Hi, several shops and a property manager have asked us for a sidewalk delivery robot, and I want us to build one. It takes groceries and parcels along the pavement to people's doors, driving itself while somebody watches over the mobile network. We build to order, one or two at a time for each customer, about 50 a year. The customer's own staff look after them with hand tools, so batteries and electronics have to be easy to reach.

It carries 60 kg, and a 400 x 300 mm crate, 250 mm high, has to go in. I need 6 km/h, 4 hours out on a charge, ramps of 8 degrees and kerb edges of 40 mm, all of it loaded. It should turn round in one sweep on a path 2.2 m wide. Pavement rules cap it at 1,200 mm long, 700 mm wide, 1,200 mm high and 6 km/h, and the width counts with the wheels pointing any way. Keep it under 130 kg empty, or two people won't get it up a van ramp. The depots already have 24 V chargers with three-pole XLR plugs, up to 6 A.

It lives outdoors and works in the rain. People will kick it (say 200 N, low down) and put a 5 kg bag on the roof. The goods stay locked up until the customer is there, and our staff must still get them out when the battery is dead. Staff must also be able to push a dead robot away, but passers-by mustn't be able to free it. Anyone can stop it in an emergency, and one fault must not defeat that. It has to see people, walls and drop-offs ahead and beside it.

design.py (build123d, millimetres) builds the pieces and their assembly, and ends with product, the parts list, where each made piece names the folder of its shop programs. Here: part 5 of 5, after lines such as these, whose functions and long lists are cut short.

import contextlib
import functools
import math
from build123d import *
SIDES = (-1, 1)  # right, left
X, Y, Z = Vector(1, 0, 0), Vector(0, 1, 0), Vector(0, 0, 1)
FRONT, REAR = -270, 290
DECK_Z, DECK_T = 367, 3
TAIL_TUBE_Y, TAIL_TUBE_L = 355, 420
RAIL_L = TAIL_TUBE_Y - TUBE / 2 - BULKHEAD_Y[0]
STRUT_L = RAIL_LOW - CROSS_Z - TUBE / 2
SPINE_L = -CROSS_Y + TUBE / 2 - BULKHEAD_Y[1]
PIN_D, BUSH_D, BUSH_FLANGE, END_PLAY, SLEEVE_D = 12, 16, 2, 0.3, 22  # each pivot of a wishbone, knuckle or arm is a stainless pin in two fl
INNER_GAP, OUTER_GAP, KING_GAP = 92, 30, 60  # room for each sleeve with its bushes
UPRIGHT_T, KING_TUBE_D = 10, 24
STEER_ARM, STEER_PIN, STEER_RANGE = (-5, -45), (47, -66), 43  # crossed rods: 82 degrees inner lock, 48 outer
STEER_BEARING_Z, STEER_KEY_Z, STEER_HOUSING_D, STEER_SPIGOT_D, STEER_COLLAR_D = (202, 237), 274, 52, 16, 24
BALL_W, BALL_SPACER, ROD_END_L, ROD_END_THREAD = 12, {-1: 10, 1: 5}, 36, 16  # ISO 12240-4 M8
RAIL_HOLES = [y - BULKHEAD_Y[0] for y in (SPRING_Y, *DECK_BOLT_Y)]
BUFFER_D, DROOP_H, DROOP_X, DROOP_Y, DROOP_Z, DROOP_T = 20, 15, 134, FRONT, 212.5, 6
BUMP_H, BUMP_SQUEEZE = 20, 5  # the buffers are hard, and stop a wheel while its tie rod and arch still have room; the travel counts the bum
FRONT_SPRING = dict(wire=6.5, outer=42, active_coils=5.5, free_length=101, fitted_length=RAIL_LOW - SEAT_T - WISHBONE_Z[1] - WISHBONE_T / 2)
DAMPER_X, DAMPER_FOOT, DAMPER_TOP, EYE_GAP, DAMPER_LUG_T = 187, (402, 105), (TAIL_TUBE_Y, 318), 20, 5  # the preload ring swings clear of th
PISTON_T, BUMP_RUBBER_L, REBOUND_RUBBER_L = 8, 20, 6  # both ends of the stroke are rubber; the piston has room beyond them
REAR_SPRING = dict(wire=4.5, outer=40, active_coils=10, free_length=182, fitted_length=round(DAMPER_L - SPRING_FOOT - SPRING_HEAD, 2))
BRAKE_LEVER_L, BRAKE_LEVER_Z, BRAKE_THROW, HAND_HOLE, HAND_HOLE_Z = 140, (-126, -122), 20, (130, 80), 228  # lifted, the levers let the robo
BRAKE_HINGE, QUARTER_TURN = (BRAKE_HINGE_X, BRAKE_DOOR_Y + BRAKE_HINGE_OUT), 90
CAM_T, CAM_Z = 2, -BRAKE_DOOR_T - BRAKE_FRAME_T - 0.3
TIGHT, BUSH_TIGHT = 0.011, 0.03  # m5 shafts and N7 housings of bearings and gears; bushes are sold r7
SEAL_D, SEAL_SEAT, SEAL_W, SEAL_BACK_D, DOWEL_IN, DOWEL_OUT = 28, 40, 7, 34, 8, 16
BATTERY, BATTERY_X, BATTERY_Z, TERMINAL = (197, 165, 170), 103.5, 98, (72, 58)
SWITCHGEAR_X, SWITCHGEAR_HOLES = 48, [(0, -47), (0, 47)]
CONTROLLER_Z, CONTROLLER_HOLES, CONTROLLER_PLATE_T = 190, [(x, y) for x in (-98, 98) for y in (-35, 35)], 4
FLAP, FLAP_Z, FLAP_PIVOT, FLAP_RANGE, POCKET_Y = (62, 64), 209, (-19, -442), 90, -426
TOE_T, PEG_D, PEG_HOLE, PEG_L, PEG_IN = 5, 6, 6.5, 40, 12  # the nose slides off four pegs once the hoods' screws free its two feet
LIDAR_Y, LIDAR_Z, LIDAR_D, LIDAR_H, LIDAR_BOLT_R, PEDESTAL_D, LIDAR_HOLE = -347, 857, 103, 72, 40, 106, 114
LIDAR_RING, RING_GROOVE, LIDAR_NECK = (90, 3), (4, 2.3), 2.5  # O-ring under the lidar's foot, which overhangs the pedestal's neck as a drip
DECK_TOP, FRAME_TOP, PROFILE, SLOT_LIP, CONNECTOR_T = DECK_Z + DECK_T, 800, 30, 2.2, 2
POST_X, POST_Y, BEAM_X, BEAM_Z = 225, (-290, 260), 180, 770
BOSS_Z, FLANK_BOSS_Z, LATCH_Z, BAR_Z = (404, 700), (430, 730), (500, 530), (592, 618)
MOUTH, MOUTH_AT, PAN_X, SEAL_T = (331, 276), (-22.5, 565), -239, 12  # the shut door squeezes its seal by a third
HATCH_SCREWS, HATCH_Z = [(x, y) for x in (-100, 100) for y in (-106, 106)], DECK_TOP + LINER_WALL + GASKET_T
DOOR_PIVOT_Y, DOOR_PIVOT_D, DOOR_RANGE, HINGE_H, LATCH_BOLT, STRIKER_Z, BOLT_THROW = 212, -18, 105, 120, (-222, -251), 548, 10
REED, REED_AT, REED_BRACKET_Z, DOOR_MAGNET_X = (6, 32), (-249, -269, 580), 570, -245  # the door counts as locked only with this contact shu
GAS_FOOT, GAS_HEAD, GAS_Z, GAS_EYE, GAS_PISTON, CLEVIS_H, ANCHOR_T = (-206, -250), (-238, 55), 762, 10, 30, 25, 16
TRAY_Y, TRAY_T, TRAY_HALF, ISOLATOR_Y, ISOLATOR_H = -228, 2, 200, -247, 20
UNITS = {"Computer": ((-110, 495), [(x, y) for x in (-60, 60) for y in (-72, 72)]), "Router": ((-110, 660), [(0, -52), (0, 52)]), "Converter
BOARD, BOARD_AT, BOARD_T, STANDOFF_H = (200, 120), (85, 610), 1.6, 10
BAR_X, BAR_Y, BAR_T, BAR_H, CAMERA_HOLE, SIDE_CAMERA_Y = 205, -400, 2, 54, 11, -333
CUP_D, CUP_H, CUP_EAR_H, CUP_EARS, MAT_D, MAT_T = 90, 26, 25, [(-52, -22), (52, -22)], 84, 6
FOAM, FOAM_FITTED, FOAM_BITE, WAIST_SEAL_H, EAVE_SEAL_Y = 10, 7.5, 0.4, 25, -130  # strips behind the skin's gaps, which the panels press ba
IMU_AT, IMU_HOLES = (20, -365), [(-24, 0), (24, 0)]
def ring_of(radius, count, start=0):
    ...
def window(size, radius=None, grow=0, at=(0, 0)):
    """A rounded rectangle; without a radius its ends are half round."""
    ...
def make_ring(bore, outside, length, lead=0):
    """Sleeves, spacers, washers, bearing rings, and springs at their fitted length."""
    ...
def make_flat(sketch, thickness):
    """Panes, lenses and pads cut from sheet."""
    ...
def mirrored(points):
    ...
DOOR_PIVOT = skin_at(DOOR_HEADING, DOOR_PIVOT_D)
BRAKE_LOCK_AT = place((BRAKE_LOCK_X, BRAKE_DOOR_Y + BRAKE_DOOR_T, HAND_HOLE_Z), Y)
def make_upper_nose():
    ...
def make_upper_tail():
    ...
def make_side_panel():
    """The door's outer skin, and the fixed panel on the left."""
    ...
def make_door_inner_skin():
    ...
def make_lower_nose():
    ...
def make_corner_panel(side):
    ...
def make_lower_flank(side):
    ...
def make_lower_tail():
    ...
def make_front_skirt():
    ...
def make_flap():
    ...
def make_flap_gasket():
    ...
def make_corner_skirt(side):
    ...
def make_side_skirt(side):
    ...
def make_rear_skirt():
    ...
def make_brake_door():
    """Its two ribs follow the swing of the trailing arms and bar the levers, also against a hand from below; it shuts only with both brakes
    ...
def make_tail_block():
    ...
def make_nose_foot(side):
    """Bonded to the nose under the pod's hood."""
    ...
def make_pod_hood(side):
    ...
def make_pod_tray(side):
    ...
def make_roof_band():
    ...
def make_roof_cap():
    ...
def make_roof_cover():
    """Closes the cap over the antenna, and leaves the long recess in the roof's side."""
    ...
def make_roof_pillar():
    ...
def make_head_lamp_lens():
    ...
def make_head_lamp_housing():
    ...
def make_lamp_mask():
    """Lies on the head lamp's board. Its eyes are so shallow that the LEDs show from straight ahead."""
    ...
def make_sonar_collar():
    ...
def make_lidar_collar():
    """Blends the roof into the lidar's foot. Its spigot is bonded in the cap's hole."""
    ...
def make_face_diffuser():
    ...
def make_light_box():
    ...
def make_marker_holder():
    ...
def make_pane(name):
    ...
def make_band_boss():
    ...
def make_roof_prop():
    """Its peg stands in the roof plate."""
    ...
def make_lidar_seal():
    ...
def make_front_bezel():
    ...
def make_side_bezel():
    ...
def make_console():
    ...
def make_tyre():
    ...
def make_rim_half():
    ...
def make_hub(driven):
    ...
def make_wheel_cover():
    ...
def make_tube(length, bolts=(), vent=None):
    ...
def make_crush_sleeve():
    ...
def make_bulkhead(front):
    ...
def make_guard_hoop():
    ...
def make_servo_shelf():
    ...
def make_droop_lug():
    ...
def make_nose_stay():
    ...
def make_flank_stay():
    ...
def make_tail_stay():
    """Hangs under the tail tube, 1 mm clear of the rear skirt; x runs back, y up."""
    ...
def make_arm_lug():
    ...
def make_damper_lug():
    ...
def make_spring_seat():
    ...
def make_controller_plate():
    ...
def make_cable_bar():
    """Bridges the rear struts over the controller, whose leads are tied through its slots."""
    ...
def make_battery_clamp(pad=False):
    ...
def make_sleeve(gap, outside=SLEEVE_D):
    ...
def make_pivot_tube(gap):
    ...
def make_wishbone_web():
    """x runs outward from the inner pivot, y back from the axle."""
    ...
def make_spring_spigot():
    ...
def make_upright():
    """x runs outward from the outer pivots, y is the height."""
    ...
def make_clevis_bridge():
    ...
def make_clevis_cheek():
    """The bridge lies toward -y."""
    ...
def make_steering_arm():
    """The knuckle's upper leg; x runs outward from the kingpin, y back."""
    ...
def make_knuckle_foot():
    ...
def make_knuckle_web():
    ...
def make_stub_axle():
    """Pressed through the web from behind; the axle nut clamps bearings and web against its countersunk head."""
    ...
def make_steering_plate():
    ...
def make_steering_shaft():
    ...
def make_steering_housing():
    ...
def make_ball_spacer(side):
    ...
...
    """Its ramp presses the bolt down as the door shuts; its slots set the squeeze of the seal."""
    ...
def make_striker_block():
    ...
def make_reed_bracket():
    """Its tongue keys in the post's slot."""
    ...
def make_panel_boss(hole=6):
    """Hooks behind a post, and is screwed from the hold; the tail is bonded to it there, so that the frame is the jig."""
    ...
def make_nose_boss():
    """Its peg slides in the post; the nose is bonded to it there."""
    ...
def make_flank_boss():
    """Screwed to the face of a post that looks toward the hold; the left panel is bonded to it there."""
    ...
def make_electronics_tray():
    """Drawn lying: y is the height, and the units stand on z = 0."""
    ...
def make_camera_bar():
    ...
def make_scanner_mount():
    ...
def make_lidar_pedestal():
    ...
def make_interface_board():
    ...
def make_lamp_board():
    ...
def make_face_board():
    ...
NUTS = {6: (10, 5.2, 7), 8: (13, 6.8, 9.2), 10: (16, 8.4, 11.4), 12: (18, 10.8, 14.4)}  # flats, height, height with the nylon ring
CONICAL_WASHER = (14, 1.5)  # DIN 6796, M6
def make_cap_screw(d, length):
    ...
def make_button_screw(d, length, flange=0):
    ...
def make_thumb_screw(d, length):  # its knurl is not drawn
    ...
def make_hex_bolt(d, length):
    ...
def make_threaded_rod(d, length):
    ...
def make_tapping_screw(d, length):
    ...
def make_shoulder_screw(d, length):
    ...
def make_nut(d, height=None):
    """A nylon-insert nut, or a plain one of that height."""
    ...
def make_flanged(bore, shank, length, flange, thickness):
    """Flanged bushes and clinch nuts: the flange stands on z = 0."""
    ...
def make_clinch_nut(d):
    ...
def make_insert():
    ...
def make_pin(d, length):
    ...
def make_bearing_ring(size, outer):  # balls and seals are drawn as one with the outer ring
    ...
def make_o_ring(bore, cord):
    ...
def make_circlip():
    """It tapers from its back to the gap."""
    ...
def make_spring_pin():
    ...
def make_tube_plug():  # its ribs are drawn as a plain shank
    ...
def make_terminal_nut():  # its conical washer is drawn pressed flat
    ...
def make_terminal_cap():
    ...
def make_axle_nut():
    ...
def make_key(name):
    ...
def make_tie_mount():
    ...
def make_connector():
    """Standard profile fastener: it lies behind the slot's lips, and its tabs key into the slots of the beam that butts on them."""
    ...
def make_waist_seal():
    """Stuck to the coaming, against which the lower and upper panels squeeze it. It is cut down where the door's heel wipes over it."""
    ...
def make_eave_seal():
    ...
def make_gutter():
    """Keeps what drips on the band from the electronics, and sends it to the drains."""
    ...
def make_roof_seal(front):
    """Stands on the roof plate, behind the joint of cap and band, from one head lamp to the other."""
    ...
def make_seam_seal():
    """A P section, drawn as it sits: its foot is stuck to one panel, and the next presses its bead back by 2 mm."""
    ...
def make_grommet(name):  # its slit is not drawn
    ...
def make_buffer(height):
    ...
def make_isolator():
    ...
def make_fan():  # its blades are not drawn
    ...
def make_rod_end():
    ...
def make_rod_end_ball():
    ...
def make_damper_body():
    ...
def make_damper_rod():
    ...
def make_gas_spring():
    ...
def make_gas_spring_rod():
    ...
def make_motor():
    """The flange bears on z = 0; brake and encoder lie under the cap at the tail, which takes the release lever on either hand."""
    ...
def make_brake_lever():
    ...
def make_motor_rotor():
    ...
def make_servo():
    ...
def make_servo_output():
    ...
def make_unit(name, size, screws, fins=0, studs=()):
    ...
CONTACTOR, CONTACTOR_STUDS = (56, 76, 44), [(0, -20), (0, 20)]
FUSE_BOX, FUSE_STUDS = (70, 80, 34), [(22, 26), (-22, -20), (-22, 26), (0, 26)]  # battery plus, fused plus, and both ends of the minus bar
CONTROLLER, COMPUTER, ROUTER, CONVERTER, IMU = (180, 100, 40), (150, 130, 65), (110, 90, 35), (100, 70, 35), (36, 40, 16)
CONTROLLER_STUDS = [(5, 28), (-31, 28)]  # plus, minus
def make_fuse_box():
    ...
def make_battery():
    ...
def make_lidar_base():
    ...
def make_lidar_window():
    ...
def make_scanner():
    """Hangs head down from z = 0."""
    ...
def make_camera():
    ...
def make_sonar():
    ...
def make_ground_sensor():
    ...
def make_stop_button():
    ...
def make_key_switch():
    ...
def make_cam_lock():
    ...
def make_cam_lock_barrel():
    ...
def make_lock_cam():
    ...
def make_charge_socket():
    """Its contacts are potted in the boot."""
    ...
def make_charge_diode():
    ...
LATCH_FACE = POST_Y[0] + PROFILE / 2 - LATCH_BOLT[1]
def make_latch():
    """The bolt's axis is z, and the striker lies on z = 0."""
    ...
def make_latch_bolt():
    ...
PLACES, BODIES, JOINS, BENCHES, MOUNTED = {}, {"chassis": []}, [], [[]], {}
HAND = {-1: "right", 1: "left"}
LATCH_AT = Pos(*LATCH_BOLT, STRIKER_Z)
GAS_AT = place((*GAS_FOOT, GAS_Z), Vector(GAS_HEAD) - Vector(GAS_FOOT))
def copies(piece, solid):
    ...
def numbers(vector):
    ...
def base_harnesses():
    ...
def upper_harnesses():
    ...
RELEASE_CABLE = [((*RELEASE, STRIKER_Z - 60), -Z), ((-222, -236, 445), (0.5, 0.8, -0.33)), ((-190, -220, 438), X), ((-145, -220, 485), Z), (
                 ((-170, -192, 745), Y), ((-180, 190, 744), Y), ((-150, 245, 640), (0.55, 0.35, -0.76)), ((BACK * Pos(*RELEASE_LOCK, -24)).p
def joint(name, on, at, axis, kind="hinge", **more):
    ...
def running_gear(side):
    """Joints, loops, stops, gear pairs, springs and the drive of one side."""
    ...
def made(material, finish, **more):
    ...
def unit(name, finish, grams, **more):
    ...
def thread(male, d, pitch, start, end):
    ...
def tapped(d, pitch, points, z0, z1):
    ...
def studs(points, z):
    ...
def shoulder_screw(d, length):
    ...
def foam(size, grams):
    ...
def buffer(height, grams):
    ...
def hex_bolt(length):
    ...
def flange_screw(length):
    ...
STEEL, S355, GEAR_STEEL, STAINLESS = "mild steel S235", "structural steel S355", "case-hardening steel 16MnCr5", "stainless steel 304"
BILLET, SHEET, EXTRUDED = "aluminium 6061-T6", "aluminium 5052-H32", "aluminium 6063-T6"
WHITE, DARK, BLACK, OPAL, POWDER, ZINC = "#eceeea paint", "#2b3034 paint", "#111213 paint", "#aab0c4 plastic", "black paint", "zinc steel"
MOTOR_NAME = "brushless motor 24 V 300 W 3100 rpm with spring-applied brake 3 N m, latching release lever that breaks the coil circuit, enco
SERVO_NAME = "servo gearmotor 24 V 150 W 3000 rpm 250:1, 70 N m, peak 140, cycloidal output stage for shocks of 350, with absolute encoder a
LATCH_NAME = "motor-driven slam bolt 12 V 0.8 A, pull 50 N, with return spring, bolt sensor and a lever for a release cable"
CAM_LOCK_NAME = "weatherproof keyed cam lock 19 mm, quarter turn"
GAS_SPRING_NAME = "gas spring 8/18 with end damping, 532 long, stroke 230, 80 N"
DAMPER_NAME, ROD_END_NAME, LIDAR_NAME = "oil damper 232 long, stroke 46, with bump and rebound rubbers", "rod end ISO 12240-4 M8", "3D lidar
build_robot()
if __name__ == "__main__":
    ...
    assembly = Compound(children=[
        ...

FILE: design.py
        *copies("Arm lug", make_arm_lug()),  # Arm lug
        *copies("Strut", make_tube(STRUT_L, vent=20)),  # Strut
        *copies("Controller plate", make_controller_plate()),  # Controller plate
        *copies("Cable bar", make_cable_bar()),  # Cable bar
        *copies("Spine tube", make_tube(SPINE_L)),  # Spine tube
        *copies("Rear bulkhead", make_bulkhead(False)),  # Rear bulkhead
        *copies("Front bulkhead", make_bulkhead(True)),  # Front bulkhead
        *copies("Droop lug", make_droop_lug()),  # Droop lug
        *copies("Servo shelf", make_servo_shelf()),  # Servo shelf
        *copies("Guard hoop", make_guard_hoop()),  # Guard hoop
        *copies("Top rail", make_tube(RAIL_L, RAIL_HOLES)),  # Top rail
        *copies("Crush sleeve", make_crush_sleeve()),  # Crush sleeve
        *copies("Tail tube", make_tube(TAIL_TUBE_L)),  # Tail tube
        *copies("Damper lug", make_damper_lug()),  # Damper lug
        *copies("Nose stay", make_nose_stay()),  # Nose stay
        *copies("Flank stay", make_flank_stay()),  # Flank stay
        *copies("Tail stay", make_tail_stay()),  # Tail stay
        *copies("Battery clamp", make_battery_clamp()),  # Battery clamp
        *copies("Battery pad", make_battery_clamp(pad=True)),  # Battery pad
        *copies("Steering housing", make_steering_housing()),  # Steering housing
        *copies("Steering shaft", make_steering_shaft()),  # Steering shaft
        *copies("Steering plate", make_steering_plate()),  # Steering plate
        *copies("Spring seat", make_spring_seat()),  # Spring seat
        *copies("Front spring", make_spring(FRONT_SPRING)),  # Front spring
        *copies("Wishbone web", make_wishbone_web()),  # Wishbone web
        *copies("Long sleeve", make_sleeve(INNER_GAP)),  # Long sleeve
        *copies("Short sleeve", make_sleeve(OUTER_GAP)),  # Short sleeve
        *copies("Pivot tube", make_pivot_tube(INNER_GAP)),  # Pivot tube
        *copies("Short pivot tube", make_pivot_tube(OUTER_GAP)),  # Short pivot tube
        *copies("Spring spigot", make_spring_spigot()),  # Spring spigot
        *copies("Upright", make_upright()),  # Upright
        *copies("Clevis bridge", make_clevis_bridge()),  # Clevis bridge
        *copies("Clevis cheek", make_clevis_cheek()),  # Clevis cheek
        *copies("Kingpin tube", make_sleeve(KING_GAP, KING_TUBE_D)),  # Kingpin tube
        *copies("Knuckle web", make_knuckle_web()),  # Knuckle web
        *copies("Knuckle foot", make_knuckle_foot()),  # Knuckle foot
        *copies("Steering arm", make_steering_arm()),  # Steering arm
        *copies("Stub axle", make_stub_axle()),  # Stub axle
        *copies("Ball spacer", make_ball_spacer(1)),  # Ball spacer
        *copies("Long ball spacer", make_ball_spacer(-1)),  # Long ball spacer
        *copies("Tie rod", make_tie_rod()),  # Tie rod
        *copies("Trailing arm", make_trailing_arm()),  # Trailing arm
        *copies("Damper boss", make_damper_boss()),  # Damper boss
        *copies("Damper pin", make_pivot_tube(EYE_GAP)),  # Damper pin
        *copies("Rear spring", make_spring(REAR_SPRING)),  # Rear spring
        *copies("Gear case", make_gear_case()),  # Gear case
        *copies("Gear cover", make_gear_cover()),  # Gear cover
        *copies("Rear axle", make_rear_axle()),  # Rear axle
        *copies("Seal sleeve", make_seal_sleeve()),  # Seal sleeve
        *copies("Final wheel", make_final_wheel()),  # Final wheel
        *copies("Axle spacer", make_axle_spacer()),  # Axle spacer
        *copies("Layshaft", make_layshaft()),  # Layshaft
        *copies("First wheel", make_first_wheel()),  # First wheel
        *copies("Motor pinion", make_motor_pinion()),  # Motor pinion
        *copies("Front hub", make_hub(False)),  # Front hub
        *copies("Rear hub", make_hub(True)),  # Rear hub
        *copies("Hub spacer", make_hub_spacer()),  # Hub spacer
        *copies("Rim half", make_rim_half()),  # Rim half
        *copies("Wheel cover", make_wheel_cover()),  # Wheel cover
        *copies("Deck", make_deck()),  # Deck
        *copies("Coaming", make_coaming()),  # Coaming
        *copies("Hinge sill", make_hinge_sill()),  # Hinge sill
        *copies("Battery hatch", make_hatch()),  # Battery hatch
        *copies("Filter cup", make_filter_cup()),  # Filter cup
        *copies("Hatch gasket", make_hatch_gasket()),  # Hatch gasket
        *copies("Gas spring anchor", make_gas_spring_anchor()),  # Gas spring anchor
        *copies("Scanner mount", make_scanner_mount()),  # Scanner mount
        *copies("Long beam", make_profile(LONG_BEAM_L, LONG_BEAM_HOLES)),  # Long beam
        *copies("Cross beam", make_profile(CROSS_BEAM_L, CROSS_BEAM_HOLES)),  # Cross beam
        *copies("Post", make_profile(POST_L, POST_HOLES)),  # Post
        *copies("Electronics tray", make_electronics_tray()),  # Electronics tray
        *copies("Camera bar", make_camera_bar()),  # Camera bar
        *copies("Roof plate", make_roof_plate()),  # Roof plate
        *copies("Interface board", make_interface_board()),  # Interface board
        *copies("Lamp board", make_lamp_board()),  # Lamp board
        *copies("Face board", make_face_board()),  # Face board
        *copies("Lower nose", make_lower_nose()),  # Lower nose
        *copies("Front skirt", make_front_skirt()),  # Front skirt
        *copies("Flap", make_flap()),  # Flap
        *copies("Flap gasket", make_flap_gasket()),  # Flap gasket
        *copies("Corner panel right", make_corner_panel(-1)),  # Corner panel right
        *copies("Corner panel left", make_corner_panel(1)),  # Corner panel left
        *copies("Corner skirt right", make_corner_skirt(-1)),  # Corner skirt right
        *copies("Corner skirt left", make_corner_skirt(1)),  # Corner skirt left
        *copies("Lower flank right", make_lower_flank(-1)),  # Lower flank right
        *copies("Lower flank left", make_lower_flank(1)),  # Lower flank left
        *copies("Side skirt right", make_side_skirt(-1)),  # Side skirt right
        *copies("Side skirt left", make_side_skirt(1)),  # Side skirt left
        *copies("Pod hood right", make_pod_hood(-1)),  # Pod hood right
        *copies("Pod hood left", make_pod_hood(1)),  # Pod hood left
        *copies("Pod tray right", make_pod_tray(-1)),  # Pod tray right
        *copies("Pod tray left", make_pod_tray(1)),  # Pod tray left
        *copies("Lower tail", make_lower_tail()),  # Lower tail
        *copies("Tail block", make_tail_block()),  # Tail block
        *copies("Rear skirt", make_rear_skirt()),  # Rear skirt
        *copies("Brake door", make_brake_door()),  # Brake door
        *copies("Side panel", make_side_panel()),  # Side panel
        *copies("Flank boss", make_flank_boss()),  # Flank boss
        *copies("Cargo liner", make_liner()),  # Cargo liner
        *copies("Door inner skin", make_door_inner_skin()),  # Door inner skin
        *copies("Door seal", make_door_seal()),  # Door seal
        *copies("Striker", make_striker()),  # Striker
        *copies("Hinge block", make_hinge_block()),  # Hinge block
        *copies("Hinge rod", make_hinge_rod()),  # Hinge rod
        *copies("Door rail", make_door_rail()),  # Door rail
        *copies("Striker block", make_striker_block()),  # Striker block
        *copies("Reed bracket", make_reed_bracket()),  # Reed bracket
        *copies("Upper nose", make_upper_nose()),  # Upper nose
        *copies("Panel boss", make_panel_boss()),  # Panel boss
        *copies("Nose boss", make_nose_boss()),  # Nose boss
        *copies("Nose foot right", make_nose_foot(-1)),  # Nose foot right
        *copies("Nose foot left", make_nose_foot(1)),  # Nose foot left
        *copies("Face diffuser", make_face_diffuser()),  # Face diffuser
        *copies("Light box", make_light_box()),  # Light box
        *copies("Front bezel", make_front_bezel()),  # Front bezel
        *copies("Wide window", make_pane("Wide window")),  # Wide window
        *copies("Tall window", make_pane("Tall window")),  # Tall window
        *copies("Side window", make_pane("Side window")),  # Side window
        *copies("Lens port", make_pane("Lens port")),  # Lens port
        *copies("Marker lens", make_pane("Marker lens")),  # Marker lens
        *copies("Tail lens", make_pane("Tail lens")),  # Tail lens
        *copies("Turn lens", make_pane("Turn lens")),  # Turn lens
        *copies("Front eave window", make_pane("Front eave window")),  # Front eave window
        *copies("Side eave window", make_pane("Side eave window")),  # Side eave window
        *copies("Marker holder", make_marker_holder()),  # Marker holder

        *copies("Side bezel", make_side_bezel()),  # Side bezel
        *copies("Upper tail", make_upper_tail()),  # Upper tail
        *copies("Rear console", make_console()),  # Rear console
        *copies("Lidar pedestal", make_lidar_pedestal()),  # Lidar pedestal
        *copies("Lidar seal", make_lidar_seal()),  # Lidar seal
        *copies("Lidar collar", make_lidar_collar()),  # Lidar collar
        *copies("Head lamp housing", make_head_lamp_housing()),  # Head lamp housing
        *copies("Lamp mask", make_lamp_mask()),  # Lamp mask
        *copies("Head lamp lens", make_head_lamp_lens()),  # Head lamp lens
        *copies("Roof band", make_roof_band()),  # Roof band
        *copies("Band boss", make_band_boss()),  # Band boss
        *copies("Sonar collar", make_sonar_collar()),  # Sonar collar
        *copies("Roof cap", make_roof_cap()),  # Roof cap
        *copies("Antenna cover", make_roof_cover()),  # Antenna cover
        *copies("Roof pillar", make_roof_pillar()),  # Roof pillar
        *copies("Roof prop", make_roof_prop()),  # Roof prop
        *copies("Tyre", make_tyre()),  # Tyre
        *copies("Drive motor", make_motor()),  # Drive motor
        *copies("Drive motor rotor", make_motor_rotor()),  # Drive motor rotor
        *copies("Brake lever", make_brake_lever()),  # Brake lever
        *copies("Steering servo", make_servo()),  # Steering servo
        *copies("Steering servo output", make_servo_output()),  # Steering servo output
        *copies("Damper", make_damper_body()),  # Damper
        *copies("Damper rod", make_damper_rod()),  # Damper rod
        *copies("Bump rubber", make_ring(8, 24, BUMP_RUBBER_L)),  # Bump rubber
        *copies("Rebound rubber", make_ring(8, 16, REBOUND_RUBBER_L)),  # Rebound rubber
        *copies("Preload ring", make_ring(30, 44, 8)),  # Preload ring
        *copies("Rod end", make_rod_end()),  # Rod end
        *copies("Rod end ball", make_rod_end_ball()),  # Rod end ball
        *copies("Droop buffer", make_buffer(DROOP_H)),  # Droop buffer
        *copies("Bump buffer", make_buffer(BUMP_H)),  # Bump buffer
        *copies("Gas spring", make_gas_spring()),  # Gas spring
        *copies("Gas spring rod", make_gas_spring_rod()),  # Gas spring rod
        *copies("Tube plug", make_tube_plug()),  # Tube plug
        *copies("Terminal cap", make_terminal_cap()),  # Terminal cap
        *copies("Spring pin", make_spring_pin()),  # Spring pin
        *copies("Isolator", make_isolator()),  # Isolator
        *copies("Lip seal", make_ring(SEAL_D, SEAL_SEAT, SEAL_W)),  # Lip seal
        *copies("Lidar O-ring", make_o_ring(*LIDAR_RING)),  # Lidar O-ring
        *copies("Battery", make_battery()),  # Battery
        *copies("Contactor", make_unit("Contactor", CONTACTOR, SWITCHGEAR_HOLES, studs=CONTACTOR_STUDS)),  # Contactor
        *copies("Fuse box", make_fuse_box()),  # Fuse box
        *copies("Base controller", make_unit("Base controller", CONTROLLER, CONTROLLER_HOLES, fins=14, studs=CONTROLLER_STUDS)),  # Base controller
        *copies("Computer", make_unit("Computer", COMPUTER, UNITS["Computer"][1], fins=14)),  # Computer
        *copies("Router", make_unit("Router", ROUTER, UNITS["Router"][1])),  # Router
        *copies("Converter", make_unit("Converter", CONVERTER, UNITS["Converter"][1], fins=9)),  # Converter
        *copies("Fan", make_fan()),  # Fan
        *copies("Filter mat", make_flat(window((MAT_D, MAT_D)), MAT_T + FOAM_BITE)),  # Filter mat
        *copies("Inertial unit", make_unit("Inertial unit", IMU, IMU_HOLES)),  # Inertial unit
        *copies("Antenna", make_flat(window((70, 70)), 18)),  # Antenna
        *copies("Lidar", make_lidar_base()),  # Lidar
        *copies("Lidar window", make_lidar_window()),  # Lidar window
        *copies("Planar scanner", make_scanner()),  # Planar scanner
        *copies("Camera", make_camera()),  # Camera
        *copies("Sonar", make_sonar()),  # Sonar
        *copies("Ground sensor", make_ground_sensor()),  # Ground sensor
        *copies("Speaker", make_flat(window((40, 40)), 18)),  # Speaker
        *copies("Stop button", make_stop_button()),  # Stop button
        *copies("Stop button nut", make_ring(22, 29, 5)),  # Stop button nut
        *copies("Key switch", make_key_switch()),  # Key switch
        *copies("Key switch nut", make_ring(19, 24, 3)),  # Key switch nut
        *copies("Release lock", make_key_switch()),  # Release lock
        *copies("Cam lock", make_cam_lock()),  # Cam lock
        *copies("Cam lock barrel", make_cam_lock_barrel()),  # Cam lock barrel
        *copies("Lock cam", make_lock_cam()),  # Lock cam
        *copies("Door latch", make_latch()),  # Door latch
        *copies("Door latch bolt", make_latch_bolt()),  # Door latch bolt
        *copies("Door contact", make_pin(*REED)),  # Door contact
        *copies("Charge socket", make_charge_socket()),  # Charge socket
        *copies("Charge diode", make_charge_diode()),  # Charge diode
        *copies("Tie mount", make_tie_mount()),  # Tie mount
        *copies("Profile connector", make_connector()),  # Profile connector
        *copies("Waist seal", make_waist_seal()),  # Waist seal
        *copies("Seam seal", make_seam_seal()),  # Seam seal
        *copies("Eave seal", make_eave_seal()),  # Eave seal
        *copies("Gutter strip", make_gutter()),  # Gutter strip
        *copies("Front roof seal", make_roof_seal(True)),  # Front roof seal
        *copies("Rear roof seal", make_roof_seal(False)),  # Rear roof seal
        *copies("Grommet 40", make_grommet("Grommet 40")),  # Grommet 40
        *copies("Grommet 26", make_grommet("Grommet 26")),  # Grommet 26
        *copies("Grommet 24", make_grommet("Grommet 24")),  # Grommet 24
        *copies("Pivot bush", make_flanged(PIN_D + 0.04, BUSH_D + BUSH_TIGHT, 10, SLEEVE_D, BUSH_FLANGE)),  # Pivot bush
        *copies("Door bush", make_flanged(8.1, 10 + BUSH_TIGHT, 4, 15, 1)),  # Door bush
        *copies("Circlip", make_circlip()),  # Circlip
        *copies("Shim", make_ring(12.1, 17, 1)),  # Shim
        *copies("Stub shim", make_ring(15, 21, 1.5)),  # Stub shim
        *copies("Key 6x25", make_key("Gear key")),  # Key 6x25
        *copies("Key 6x36", make_key("Steering key")),  # Key 6x36
        *copies("Key 5x32", make_key("Hub key")),  # Key 5x32
        *copies("Key 5x10", make_key("Layshaft key")),  # Key 5x10
        *copies("Shoulder screw 8x10, thread lock", make_shoulder_screw(8, 10)),  # Shoulder screw 8x10, thread lock
        *copies("Shoulder screw 8x25", make_shoulder_screw(8, 25)),  # Shoulder screw 8x25
        *copies("Shoulder screw 12x20, thread lock", make_shoulder_screw(12, 20)),  # Shoulder screw 12x20, thread lock
        *copies("Shoulder screw 12x80", make_shoulder_screw(12, 80)),  # Shoulder screw 12x80
        *copies("Hex bolt M8x40", make_hex_bolt(8, 40)),  # Hex bolt M8x40
        *copies("Hex bolt M8x55", make_hex_bolt(8, 55)),  # Hex bolt M8x55
        *copies("Hex bolt M8x110", make_hex_bolt(8, 110)),  # Hex bolt M8x110
        *copies("Flange screw M5x10, thread lock", make_button_screw(5, 10, flange=11.8)),  # Flange screw M5x10, thread lock
        *copies("Flange screw M5x16", make_button_screw(5, 16, flange=11.8)),  # Flange screw M5x16
        *copies("Flange screw M5x35, thread lock", make_button_screw(5, 35, flange=11.8)),  # Flange screw M5x35, thread lock
        *copies("Flange screw M5x40, thread lock", make_button_screw(5, 40, flange=11.8)),  # Flange screw M5x40, thread lock
        *copies("Bearing 6001 inner ring", make_bearing_ring(6001, False)),  # Bearing 6001 inner ring
        *copies("Bearing 6001 outer ring", make_bearing_ring(6001, True)),  # Bearing 6001 outer ring
        *copies("Bearing 6004 inner ring", make_bearing_ring(6004, False)),  # Bearing 6004 inner ring
        *copies("Bearing 6004 outer ring", make_bearing_ring(6004, True)),  # Bearing 6004 outer ring
        *copies("Bearing 6202 inner ring", make_bearing_ring(6202, False)),  # Bearing 6202 inner ring
        *copies("Bearing 6202 outer ring", make_bearing_ring(6202, True)),  # Bearing 6202 outer ring
        *copies("Cap screw M3x6", make_cap_screw(3, 6)),  # Cap screw M3x6
        *copies("Cap screw M3x16", make_cap_screw(3, 16)),  # Cap screw M3x16
        *copies("Cap screw M4x8, thread lock", make_cap_screw(4, 8)),  # Cap screw M4x8, thread lock
        *copies("Cap screw M4x30, thread lock", make_cap_screw(4, 30)),  # Cap screw M4x30, thread lock
        *copies("Cap screw M4x65", make_cap_screw(4, 65)),  # Cap screw M4x65
        *copies("Cap screw M5x16, thread lock", make_cap_screw(5, 16)),  # Cap screw M5x16, thread lock
        *copies("Cap screw M5x45, thread lock", make_cap_screw(5, 45)),  # Cap screw M5x45, thread lock
        *copies("Cap screw M8x12, thread lock", make_cap_screw(8, 12)),  # Cap screw M8x12, thread lock
        *copies("Cap screw M8x75, thread lock", make_cap_screw(8, 75)),  # Cap screw M8x75, thread lock
        *copies("Button screw M5x8", make_button_screw(5, 8)),  # Button screw M5x8
        *copies("Security screw M5x16", make_button_screw(5, 16)),  # Security screw M5x16
        *copies("Thumb screw M4x30", make_thumb_screw(4, 30)),  # Thumb screw M4x30
        *copies("Button screw M8x20, thread lock", make_button_screw(8, 20)),  # Button screw M8x20, thread lock
        *copies("Button screw M8x25, thread lock", make_button_screw(8, 25)),  # Button screw M8x25, thread lock
        *copies("Button screw M8x30, thread lock", make_button_screw(8, 30)),  # Button screw M8x30, thread lock
        *copies("Button screw M8x40", make_button_screw(8, 40)),  # Button screw M8x40
        *copies("Button screw M8x45", make_button_screw(8, 45)),  # Button screw M8x45
        *copies("Threaded rod M6x195, thread lock", make_threaded_rod(6, 195)),  # Threaded rod M6x195, thread lock
        *copies("Tapping screw 3.9x13", make_tapping_screw(3.9, 13)),  # Tapping screw 3.9x13
        *copies("Tapping screw 2.9x9.5", make_tapping_screw(2.9, 9.5)),  # Tapping screw 2.9x9.5
        *copies("Lock nut M6", make_nut(6)),  # Lock nut M6
        *copies("Lock nut M8", make_nut(8)),  # Lock nut M8
        *copies("Lock nut M10", make_nut(10)),  # Lock nut M10
        *copies("Thin nut M8", make_nut(8, 4)),  # Thin nut M8
        *copies("Terminal nut", make_terminal_nut()),  # Terminal nut
        *copies("Axle nut", make_axle_nut()),  # Axle nut
        *copies("Clinch nut M4", make_clinch_nut(4)),  # Clinch nut M4
        *copies("Clinch nut M5", make_clinch_nut(5)),  # Clinch nut M5
        *copies("Clinch nut M6", make_clinch_nut(6)),  # Clinch nut M6
        *copies("Standoff", make_ring(3, 4.2, STANDOFF_H)),  # Standoff
        *copies("Insert M5", make_insert()),  # Insert M5
        *copies("Dowel 3x80", make_pin(3, 80)),  # Dowel 3x80
        *copies("Dowel 5x24", make_pin(5, 24)),  # Dowel 5x24
        *copies("Dowel 6x40", make_pin(PEG_D, PEG_L)),  # Dowel 6x40
        *copies("Magnet", make_pin(6, 3)),  # Magnet
    ])
    pieces = {
        "Battery tray": made(STEEL, POWDER),
        "Cross tube": made(STEEL, POWDER),
        "Arm lug": made(STEEL, POWDER),
        "Strut": made(STEEL, POWDER),
        "Controller plate": made(STEEL, POWDER),
        "Cable bar": made(STEEL, POWDER),
        "Spine tube": made(STEEL, POWDER),
        "Rear bulkhead": made(S355, POWDER),
        "Front bulkhead": made(S355, POWDER),
        "Droop lug": made(STEEL, POWDER),
        "Servo shelf": made(STEEL, POWDER),
        "Guard hoop": made(STEEL, POWDER),
        "Top rail": made(STEEL, POWDER),
        "Crush sleeve": made(STEEL, ZINC),
        "Tail tube": made(STEEL, POWDER),
        "Damper lug": made(STEEL, POWDER),
        "Nose stay": made(STEEL, POWDER),
        "Flank stay": made(STEEL, POWDER),
        "Tail stay": made(STEEL, POWDER),
        "Battery clamp": made(STEEL, ZINC),
        "Battery pad": made("rubber EPDM", "black rubber"),
        "Steering housing": made(BILLET, "aluminium"),
        "Steering shaft": made("steel C45", ZINC),
        "Steering plate": made(STEEL, ZINC),
        "Spring seat": made(STEEL, ZINC),
        "Front spring": made("spring steel", POWDER),
        "Wishbone web": made(S355, POWDER),
        "Long sleeve": made(STEEL, POWDER),
        "Short sleeve": made(STEEL, POWDER),
        "Pivot tube": made(STAINLESS, "stainless steel"),
        "Short pivot tube": made(STAINLESS, "stainless steel"),
        "Spring spigot": made(STEEL, POWDER),
        "Upright": made(S355, POWDER),
        "Clevis bridge": made(S355, POWDER),
        "Clevis cheek": made(S355, POWDER),
        "Kingpin tube": made(STEEL, POWDER),
        "Knuckle web": made(S355, POWDER),
        "Knuckle foot": made(S355, POWDER),
        "Steering arm": made(S355, POWDER),
        "Stub axle": made("alloy steel 42CrMo4", ZINC),
        "Ball spacer": made("alloy steel 42CrMo4", ZINC),
        "Long ball spacer": made("alloy steel 42CrMo4", ZINC),
        "Tie rod": made("steel C45", ZINC),
        "Trailing arm": made(S355, POWDER),
        "Damper boss": made(STEEL, POWDER),
        "Damper pin": made(STAINLESS, "stainless steel"),
        "Rear spring": made("spring steel", POWDER),
        "Gear case": made(BILLET, "black anodised aluminium"),
        "Gear cover": made(BILLET, "black anodised aluminium"),
        "Rear axle": made("alloy steel 42CrMo4", ZINC),
        "Seal sleeve": made(STAINLESS, "stainless steel"),
        "Final wheel": made(GEAR_STEEL, "steel"),
        "Axle spacer": made(STEEL, "steel"),
        "Layshaft": made(GEAR_STEEL, "steel"),
        "First wheel": made(GEAR_STEEL, "steel"),
        "Motor pinion": made(GEAR_STEEL, "steel"),
        "Front hub": made(STEEL, POWDER),
        "Rear hub": made(S355, POWDER),
        "Hub spacer": made(STEEL, ZINC),
        "Rim half": made("steel DC01", POWDER),
        "Wheel cover": made("PA12", WHITE),
        "Deck": made(SHEET, "aluminium"),
        "Coaming": made(SHEET, "aluminium"),
        "Hinge sill": made("PA12", "grey plastic"),
        "Battery hatch": made(SHEET, "aluminium"),
        "Filter cup": made("PA12", "grey plastic"),
        "Hatch gasket": made("rubber EPDM", "black rubber"),
        "Gas spring anchor": made(BILLET, "aluminium"),
        "Scanner mount": made(SHEET, "aluminium"),
        "Long beam": made(EXTRUDED, "aluminium"),
        "Cross beam": made(EXTRUDED, "aluminium"),
        "Post": made(EXTRUDED, "aluminium"),
        "Electronics tray": made(SHEET, "aluminium"),
        "Camera bar": made(SHEET, "aluminium"),
        "Roof plate": made(SHEET, "aluminium"),
        "Interface board": made("FR4", "green plastic"),
        "Lamp board": made("FR4", "black plastic"),
        "Face board": made("FR4", "white plastic"),
        "Lower nose": made("PA12", WHITE),
        "Front skirt": made("PA12", DARK),
        "Flap": made("PA12", DARK),
        "Flap gasket": made("foam", "black rubber"),
        "Corner panel right": made("PA12", WHITE),
        "Corner panel left": made("PA12", WHITE),
        "Corner skirt right": made("PA12", DARK),
        "Corner skirt left": made("PA12", DARK),
        "Lower flank right": made("PA12", WHITE),
        "Lower flank left": made("PA12", WHITE),
        "Side skirt right": made("PA12", DARK),
        "Side skirt left": made("PA12", DARK),
        "Pod hood right": made("PA12", WHITE, inside=BLACK),
        "Pod hood left": made("PA12", WHITE, inside=BLACK),
        "Pod tray right": made("PA12", WHITE, inside=BLACK),
        "Pod tray left": made("PA12", WHITE, inside=BLACK),
        "Lower tail": made("ASA", WHITE),
        "Tail block": made("PA12", "grey plastic"),
        "Rear skirt": made("PA12", DARK),
        "Brake door": made("PA12", DARK),
        "Side panel": made("ASA", WHITE),
        "Flank boss": made("PA12", "grey plastic"),
        "Cargo liner": made("HDPE", "light grey plastic"),
        "Door inner skin": made("ASA", "light grey plastic"),
        "Door seal": made("foam", "black rubber"),
        "Striker": made(STAINLESS, "stainless steel"),
        "Hinge block": made("PA12", "grey plastic"),
        "Hinge rod": made(STAINLESS, "stainless steel"),
        "Door rail": made("PA12", "grey plastic"),
        "Striker block": made("PA12", "grey plastic"),
        "Reed bracket": made("PA12", "grey plastic"),
        "Upper nose": made("ASA", WHITE),
        "Panel boss": made("PA12", "grey plastic"),
        "Nose boss": made("PA12", "grey plastic"),
        "Nose foot right": made("PA12", "grey plastic"),
        "Nose foot left": made("PA12", "grey plastic"),
        "Face diffuser": made("acrylic", OPAL),
        "Light box": made("PA12", "white plastic"),
        "Front bezel": made("PA12", BLACK),
        "Wide window": made("acrylic", "black plastic"),
        "Tall window": made("acrylic", "black plastic"),
        "Side window": made("acrylic", "black plastic"),
        "Lens port": made("acrylic", "clear"),
        "Marker lens": made("acrylic", OPAL),
        "Tail lens": made("acrylic", "#b01818 plastic"),
        "Turn lens": made("acrylic", "#f09a14 plastic"),
        "Front eave window": made("acrylic", "black plastic"),
        "Side eave window": made("acrylic", "black plastic"),
        "Marker holder": made("PA12", WHITE),
        "Side bezel": made("PA12", BLACK),
        "Upper tail": made("ASA", WHITE),
        "Rear console": made("PA12", DARK),
        "Lidar pedestal": made("PA12", WHITE),
        "Lidar seal": made("foam", "black rubber"),
        "Lidar collar": made("PA12", WHITE),
        "Head lamp housing": made("PA12", "#4a4a48 paint"),
        "Lamp mask": made("PA12", "#4a4a48 paint"),
        "Head lamp lens": made("acrylic", "clear"),
        "Roof band": made("ASA", DARK),
        "Band boss": made("PA12", "grey plastic"),
        "Sonar collar": made("PA12", DARK),
        "Roof cap": made("ASA", WHITE),
        "Antenna cover": made("PA12", WHITE),
        "Roof pillar": made("PA12", "grey plastic"),
        "Roof prop": made("PA12", "grey plastic"),
        "Tyre": unit("urethane-filled tyre 260 x 66 for a 4 inch split rim", "black rubber", 1750, material="rubber"),
        "Drive motor": unit(MOTOR_NAME, "black paint", 2300),
        "Drive motor rotor": unit(MOTOR_NAME, "steel", 700),
        "Brake lever": unit(MOTOR_NAME, "red paint", 80),
        "Steering servo": unit(SERVO_NAME, "black paint", 3300),
        "Steering servo output": unit(SERVO_NAME, "steel", 550),
        "Damper": unit(DAMPER_NAME, "blackened steel", 300, threads=[thread(True, 30, 1.5, (0, 0, 34), (0, 0, 14))]),
        "Damper rod": unit(DAMPER_NAME, "chrome", 170),
        "Bump rubber": unit(DAMPER_NAME, "black rubber", 9, material="rubber"),
        "Rebound rubber": unit(DAMPER_NAME, "black rubber", 1, material="rubber NBR"),
        "Preload ring": unit("slotted ring nut M30x1.5", "blackened steel", 45, threads=[thread(False, 30, 1.5, (0, 0, 0), (0, 0, 8))]),
        "Rod end": unit(ROD_END_NAME, "zinc steel", 36, threads=[thread(False, 8, 1.25, (ROD_END_L, 0, 0), (ROD_END_L - ROD_END_THREAD, 0, 0))]),
        "Rod end ball": unit(ROD_END_NAME, "chrome", 10),
        "Droop buffer": buffer(DROOP_H, 10),
        "Bump buffer": buffer(BUMP_H, 12),
        "Gas spring": unit(GAS_SPRING_NAME, "black paint", 150),
        "Gas spring rod": unit(GAS_SPRING_NAME, "chrome", 110),
        "Tube plug": unit("ribbed end plug for 30 x 30 x 2 tube", "black plastic", 5, material="LDPE"),
        "Terminal cap": unit("insulating cap for an M6 nut", "black rubber", 2, material="rubber"),
        "Spring pin": unit("spring pin ISO 8752 3x14", "blackened steel", 0.5, material="spring steel"),
        "Isolator": unit("rubber isolator 20 x 20, M5 inside at both ends", "black rubber", 14, threads=[thread(False, 5, 0.8, (0, 0, z), (0, 0, abs(z - 8.5))) for z in (0, ISOLATOR_H)]),
        "Lip seal": unit("radial shaft seal DIN 3760 AS 28x40x7", "black rubber", 8, material="rubber NBR"),
        "Lidar O-ring": {"bought": "ORING 90x3"},
        "Battery": unit("sealed LiFePO4 battery 12.8 V 60 Ah for series use, with 100 A protection circuit and thermistor", "dark grey plastic", 7200, threads=studs(mirrored([TERMINAL]), BATTERY[2])),
        "Contactor": unit("sealed contactor 100 A with mirror contact, coil 12 V 0.25 A", "black plastic", 380, threads=studs(CONTACTOR_STUDS, CONTACTOR[2])),
        "Fuse box": unit("sealed fuse box 32 V with 100 A main switch and minus bar: drives 50 A slow, charger 10 A, upper unit 7.5 A", "#b01818 plastic", 290, threads=studs(FUSE_STUDS, FUSE_BOX[2])),
        "Base controller": unit("sealed two-channel drive controller 24 V 2 x 50 A with precharge, enable loop, brake outputs, 10 A fused output and CAN", "aluminium", 1100, threads=studs(CONTROLLER_STUDS, CONTROLLER[2])),
        "Computer": unit("fanless computer 12 V 60 W", "black anodised aluminium", 1600),
        "Router": unit("4G/5G router with GNSS and Ethernet switch, 12 V 8 W", "aluminium", 450),
        "Converter": unit("DC-DC converter 24 V to 12 V 120 W", "aluminium", 350),
        "Fan": unit("sealed fan 80 x 25, 12 V 0.25 A, 70 m3/h", "black plastic", 90),
        "Filter mat": unit("washable open-cell filter mat 84 x 8, 30 ppi", "black rubber", 2, material="foam"),
        "Inertial unit": unit("inertial measuring unit, USB 5 V", "orange paint", 45),
        "Antenna": unit("self-adhesive GNSS and LTE puck antenna", "black plastic", 80),
        "Lidar": unit(LIDAR_NAME, "aluminium", 720, threads=tapped(4, 0.7, ring_of(LIDAR_BOLT_R, 3, 90), 0, 10)),
        "Lidar window": unit(LIDAR_NAME, "#101614 plastic", 80),
        "Planar scanner": unit("planar laser scanner 12 V 4 W, Ethernet", "black plastic", 130, threads=tapped(3, 0.5, mirrored([(20, 0)]), 0, -8)),
        "Camera": unit("USB camera 5 V with wide lens", "black plastic", 45, threads=tapped(3, 0.5, [(-CAMERA_HOLE, -CAMERA_HOLE), (CAMERA_HOLE, CAMERA_HOLE)], 0, 6)),
        "Sonar": unit("sealed ultrasonic sensor 5 V, 200 kHz, beam 20 degrees", "light grey plastic", 8),
        "Ground sensor": unit("infrared time-of-flight ranger, 8 x 8 zones, 5 V 70 mA, serial", "black plastic", 6),
        "Speaker": unit("waterproof speaker 8 ohm 3 W", "black plastic", 35),
        "Stop button": unit("emergency stop button 22 mm, latching, 2 NC, 24 V 3 A", "red plastic", 45, threads=[thread(True, 22, 1, (0, 0, 0), (0, 0, -14))]),
        "Stop button nut": unit("panel nut M22x1", "black plastic", 2, threads=tapped(22, 1, [(0, 0)], 0, 5)),
        "Key switch": unit("sealed key switch 19 mm with potted leads, 24 V 2 A", "chrome", 35, threads=[thread(True, 19, 1, (0, 0, 0), (0, 0, -12))]),
        "Key switch nut": unit("panel nut M19x1", "zinc steel", 4, threads=tapped(19, 1, [(0, 0)], 0, 3)),
        "Release lock": unit("key-operated release lock 19 mm for a Bowden cable", "chrome", 40, threads=[thread(True, 19, 1, (0, 0, 0), (0, 0, -12))]),
        "Cam lock": unit(CAM_LOCK_NAME, "chrome", 16, threads=[thread(True, 19, 1, (0, 0, 0), (0, 0, -10))]),
        "Cam lock barrel": unit(CAM_LOCK_NAME, "chrome", 12, threads=tapped(5, 0.8, [(0, 0)], CAM_Z - CAM_T + 0.2, -5)),
        "Lock cam": unit("straight cam 28 mm with an 8 mm square hole, stainless", "stainless steel", 7, material=STAINLESS),
        "Door latch": unit(LATCH_NAME, "zinc steel", 150, threads=[thread(False, 5, 0.8, *[(-POST_X - LATCH_BOLT[0], LATCH_FACE + y, z - STRIKER_Z) for y in (0, 12)]) for z in LATCH_Z]),
        "Door latch bolt": unit(LATCH_NAME, "stainless steel", 22),
        "Door contact": unit("potted reed switch 6 x 32 with leads, normally open, 100 V 0.5 A", "black plastic", 3),
        "Charge socket": unit("sealed XLR 3 charge socket IP67, 50 V 16 A, with potted leads in a boot", "black plastic", 35),
        "Charge diode": unit("potted ideal diode 40 V 15 A with two leads", "black plastic", 15),
        "Tie mount": unit("self-adhesive cable tie mount 19 x 19", "black plastic", 1, material="PA6"),
        "Profile connector": unit("standard fastener plate with anti-turn tabs, slot 8", "zinc steel", 7, material="steel"),
        "Waist seal": foam("25 x 10, 2.5 m", 90),
        "Seam seal": foam("P section 15 x 6, 0.38 m", 4),
        "Eave seal": foam("10 x 10, 1 m", 15),
        "Gutter strip": foam("5 x 10, 1 m", 7),
        "Front roof seal": foam("10 x 10, 0.44 m", 6),
        "Rear roof seal": foam("10 x 10, 2 m", 29),
        "Grommet 40": unit("slit sealing grommet for a 40 mm hole and one cable", "black rubber", 11, material="rubber"),
        "Grommet 26": unit("slit sealing grommet for a 26 mm hole and two cables", "black rubber", 5, material="rubber"),
        "Grommet 24": unit("slit sealing grommet for a 24 mm hole and one cable", "black rubber", 5, material="rubber"),
        "Pivot bush": unit("flanged sintered bronze bush 12x16x12", "bronze", 10, material="sintered bronze"),
        "Door bush": unit("flanged polymer bush 8x10x5", "dark grey plastic", 1, material="acetal (POM)"),
        "Circlip": unit("circlip DIN 471 20x1.2", "blackened steel", 1, material="spring steel", flexible=True),
        "Shim": unit("shim ring 12x17x1", "steel", 1, material="steel"),
        "Stub shim": unit("support washer DIN 988 15x21x1.5, stainless", "stainless steel", 2, material=STAINLESS),
        "Key 6x25": unit("parallel key DIN 6885 A 6x6x25", "steel", 7, material="steel"),
        "Key 6x36": unit("parallel key DIN 6885 A 6x6x36", "steel", 10, material="steel"),
        "Key 5x32": unit("parallel key DIN 6885 A 5x5x32", "steel", 6, material="steel"),
        "Key 5x10": unit("parallel key DIN 6885 A 5x5x10", "steel", 2, material="steel"),
        "Shoulder screw 8x10, thread lock": shoulder_screw(8, 10),
        "Shoulder screw 8x25": shoulder_screw(8, 25),
        "Shoulder screw 12x20, thread lock": shoulder_screw(12, 20),
        "Shoulder screw 12x80": shoulder_screw(12, 80),
        "Hex bolt M8x40": hex_bolt(40),
        "Hex bolt M8x55": hex_bolt(55),
        "Hex bolt M8x110": hex_bolt(110),
        "Flange screw M5x10, thread lock": flange_screw(10),
        "Flange screw M5x16": flange_screw(16),
        "Flange screw M5x35, thread lock": flange_screw(35),
        "Flange screw M5x40, thread lock": flange_screw(40),
        "Bearing 6001 inner ring": {"bought": "BEARING 6001"},
        "Bearing 6001 outer ring": {"bought": "BEARING 6001"},
        "Bearing 6004 inner ring": {"bought": "BEARING 6004-2RS"},
        "Bearing 6004 outer ring": {"bought": "BEARING 6004-2RS"},
        "Bearing 6202 inner ring": {"bought": "BEARING 6202-2RS"},
        "Bearing 6202 outer ring": {"bought": "BEARING 6202-2RS"},
        "Cap screw M3x6": {"bought": "ISO4762 M3x6"},
        "Cap screw M3x16": {"bought": "ISO4762 M3x16"},
        "Cap screw M4x8, thread lock": {"bought": "ISO4762 M4x8"},
        "Cap screw M4x30, thread lock": {"bought": "ISO4762 M4x30"},
        "Cap screw M4x65": {"bought": "ISO4762 M4x65"},
        "Cap screw M5x16, thread lock": {"bought": "ISO4762 M5x16"},
        "Cap screw M5x45, thread lock": {"bought": "ISO4762 M5x45"},
        "Cap screw M8x12, thread lock": {"bought": "ISO4762 M8x12"},
        "Cap screw M8x75, thread lock": {"bought": "ISO4762 M8x75"},
        "Button screw M5x8": {"bought": "ISO7380 M5x8"},
        "Security screw M5x16": unit("button screw ISO 7380 M5x16 with security pin and nylon patch, A2", "stainless steel", 3, material=STAINLESS, threads=[thread(True, 5, 0.8, (0, 0, 0), (0, 0, -16))]),
        "Thumb screw M4x30": unit("knurled thumb screw DIN 464 M4x30 with nylon patch, A2", "stainless steel", 10, material=STAINLESS, threads=[thread(True, 4, 0.7, (0, 0, 0), (0, 0, -30))]),
        "Button screw M8x20, thread lock": {"bought": "ISO7380 M8x20"},
        "Button screw M8x25, thread lock": {"bought": "ISO7380 M8x25"},
        "Button screw M8x30, thread lock": {"bought": "ISO7380 M8x30"},
        "Button screw M8x40": {"bought": "ISO7380 M8x40"},
        "Button screw M8x45": {"bought": "ISO7380 M8x45"},
        "Threaded rod M6x195, thread lock": {"bought": "ROD M6x195"},
        "Tapping screw 3.9x13": {"bought": "TAPPING 3.9x13"},
        "Tapping screw 2.9x9.5": {"bought": "TAPPING 2.9x9.5"},
        "Lock nut M6": {"bought": "ISO7040 M6"},
        "Lock nut M8": {"bought": "ISO7040 M8"},
        "Lock nut M10": {"bought": "ISO7040 M10"},
        "Thin nut M8": {"bought": "ISO4035 M8"},
        "Terminal nut": unit("hexagon nut M6 with captive conical spring washer DIN 6796", "zinc steel", 4, material="steel", threads=tapped(6, 1, [(0, 0)], 0, CONICAL_WASHER[1] + NUTS[6][1])),
        "Axle nut": unit("flanged lock nut DIN 6926 M12", "zinc steel", 22, material="steel", threads=tapped(12, 1.75, [(0, 0)], 0, NUTS[12][2])),
        "Clinch nut M4": {"bought": "CLINCH M4"},
        "Clinch nut M5": {"bought": "CLINCH M5"},
        "Clinch nut M6": {"bought": "CLINCH M6"},
        "Standoff": {"bought": "STANDOFF M3x10"},
        "Insert M5": {"bought": "INSERT M5x8"},
        "Dowel 3x80": {"bought": "ISO2338 3x80"},
        "Dowel 5x24": {"bought": "ISO2338 5x24"},
        "Dowel 6x40": {"bought": "ISO2338 6x40"},
        "Magnet": {"bought": "MAGNET 6x3"},
    }
    right, left = (running_gear(side) for side in SIDES)
    both = {word: right[word] + left[word] for word in right}
    product = {
        "name": "Sidewalk delivery robot",
        "yearly": 50,
        "pieces": {name: entry if "bought" in entry else {"folder": name.lower().replace(" ", "_"), **entry} for name, entry in pieces.items()},
        "bodies": BODIES,
        "joins": JOINS,
        "joints": [joint("steering", "chassis", (0, FRONT, STEER_BEARING_Z[0]), Z, range=[-STEER_RANGE, STEER_RANGE]),  # ended by the servo's encoder
                   *both["joints"],
                   joint("door bolt", "chassis", LATCH_AT.position, -Z, "slide", range=[0, BOLT_THROW]),
                   joint("door", "chassis", (*DOOR_PIVOT, DECK_TOP), -Z, range=[0, DOOR_RANGE], after={"door bolt": BOLT_THROW}, holds_by=["Gas spring-1", "Gas spring rod-1"]),  # gas opens it and holds it open; shut, the bolt holds it
                   joint("gas spring", "chassis", GAS_AT.position, Z),
                   joint("gas spring rod", "gas spring", (GAS_AT * Pos(0, 0, GAS_PISTON)).position, Plane(GAS_AT).z_dir, "slide"),
                   joint("brake door", "chassis", (*BRAKE_HINGE, HAND_HOLE_Z), Z, range=[0, QUARTER_TURN], after={"brake lock": QUARTER_TURN}, holds_by="hand"),
                   joint("brake lock", "brake door", (BRAKE_LOCK_AT * Pos(0, 0, CAM_Z / 2)).position, Y, range=[0, QUARTER_TURN], holds_by=["Cam lock-1", "Cam lock barrel-1"]),
                   joint("flap", "chassis", (*FLAP_PIVOT, FLAP_Z), -Z, range=[0, FLAP_RANGE], holds_by=["Magnet-1", "Magnet-2"])],
        "loops": [*both["loops"], {"between": ["gas spring rod", "door"], "at": [*GAS_HEAD, GAS_Z], "axis": list(Z)}],
        "stops": [*both["stops"],
                  {"joint": "door", "at": DOOR_RANGE, "between": ["Gas spring rod-1", "Gas spring-1"]},
                  *[{"joint": "door bolt", "at": end, "between": ["Door latch bolt-1", "Door latch-1"]} for end in (0, BOLT_THROW)],
                  *[{"joint": "brake door", "at": end, "between": ["Brake door-1", "Rear skirt-1"]} for end in (0, QUARTER_TURN)],
                  *[{"joint": "brake lock", "at": end, "between": ["Cam lock barrel-1", "Cam lock-1"]} for end in (0, QUARTER_TURN)],
                  *[{"joint": "flap", "at": end, "between": ["Flap-1", "Front skirt-1"]} for end in (0, FLAP_RANGE)]],
        "couples": both["couples"],
        "springs": both["springs"],
        "drives": [*both["drives"],
                   {"joint": "steering", "by": ["Steering servo-1", "Steering servo output-1"], "rated": 70, "peak": 140, "speed": 60},  # 0.48 N m x 250, less 40% in the gears
                   {"joint": "door bolt", "by": ["Door latch-1", "Door latch bolt-1"], "rated": 50, "peak": 80, "speed": 50}],
        "rolls": {"along": [0, -1, 0], "wheels": [[f"{hand} {axle} wheel", f"Tyre-{2 * j + k + 1}"] for j, axle in enumerate(("front", "rear")) for k, hand in enumerate(HAND.values())]},
        "tools": [{"on": "Battery hatch-1", "at": [0, MOUTH_AT[0], HATCH_Z + DECK_T], "payload_kg": 60}],
        "carries": [{"on": ["Cargo liner-1", "Battery hatch-1"], "newtons": 600}],
        "cables": [{"d": 4, "finish": "black plastic", "through": [["chassis", numbers(at), numbers(way)] for at, way in RELEASE_CABLE]}],
        "harnesses": [*base_harnesses(), *upper_harnesses()],
        "order": BENCHES[0],
        "show": [{"move": {"roll": 700}, "seconds": 1.5},
                 {"move": {"right upper wishbone": 11, "left upper wishbone": 11, "right trailing arm": 6, "left trailing arm": 6}, "seconds": 0.3},
                 {"move": {"right upper wishbone": 0, "left upper wishbone": 0, "right trailing arm": 0, "left trailing arm": 0}, "seconds": 0.3},
                 {"move": {"steering": STEER_RANGE}, "seconds": 0.8},
                 {"move": {"steering": -STEER_RANGE}, "seconds": 1.5},
                 {"move": {"steering": 0}, "seconds": 0.8},
                 {"light": True, "seconds": 0.3},
                 {"move": {"door bolt": BOLT_THROW}, "seconds": 0.2},
                 {"move": {"door": DOOR_RANGE}, "seconds": 1.3}],
        "spec": {"grams": 118000, "size": [600, 930, 930], "volts": 24, "watts": 220, "run_hours": 4, "use": "vehicle, outdoor"},
    }
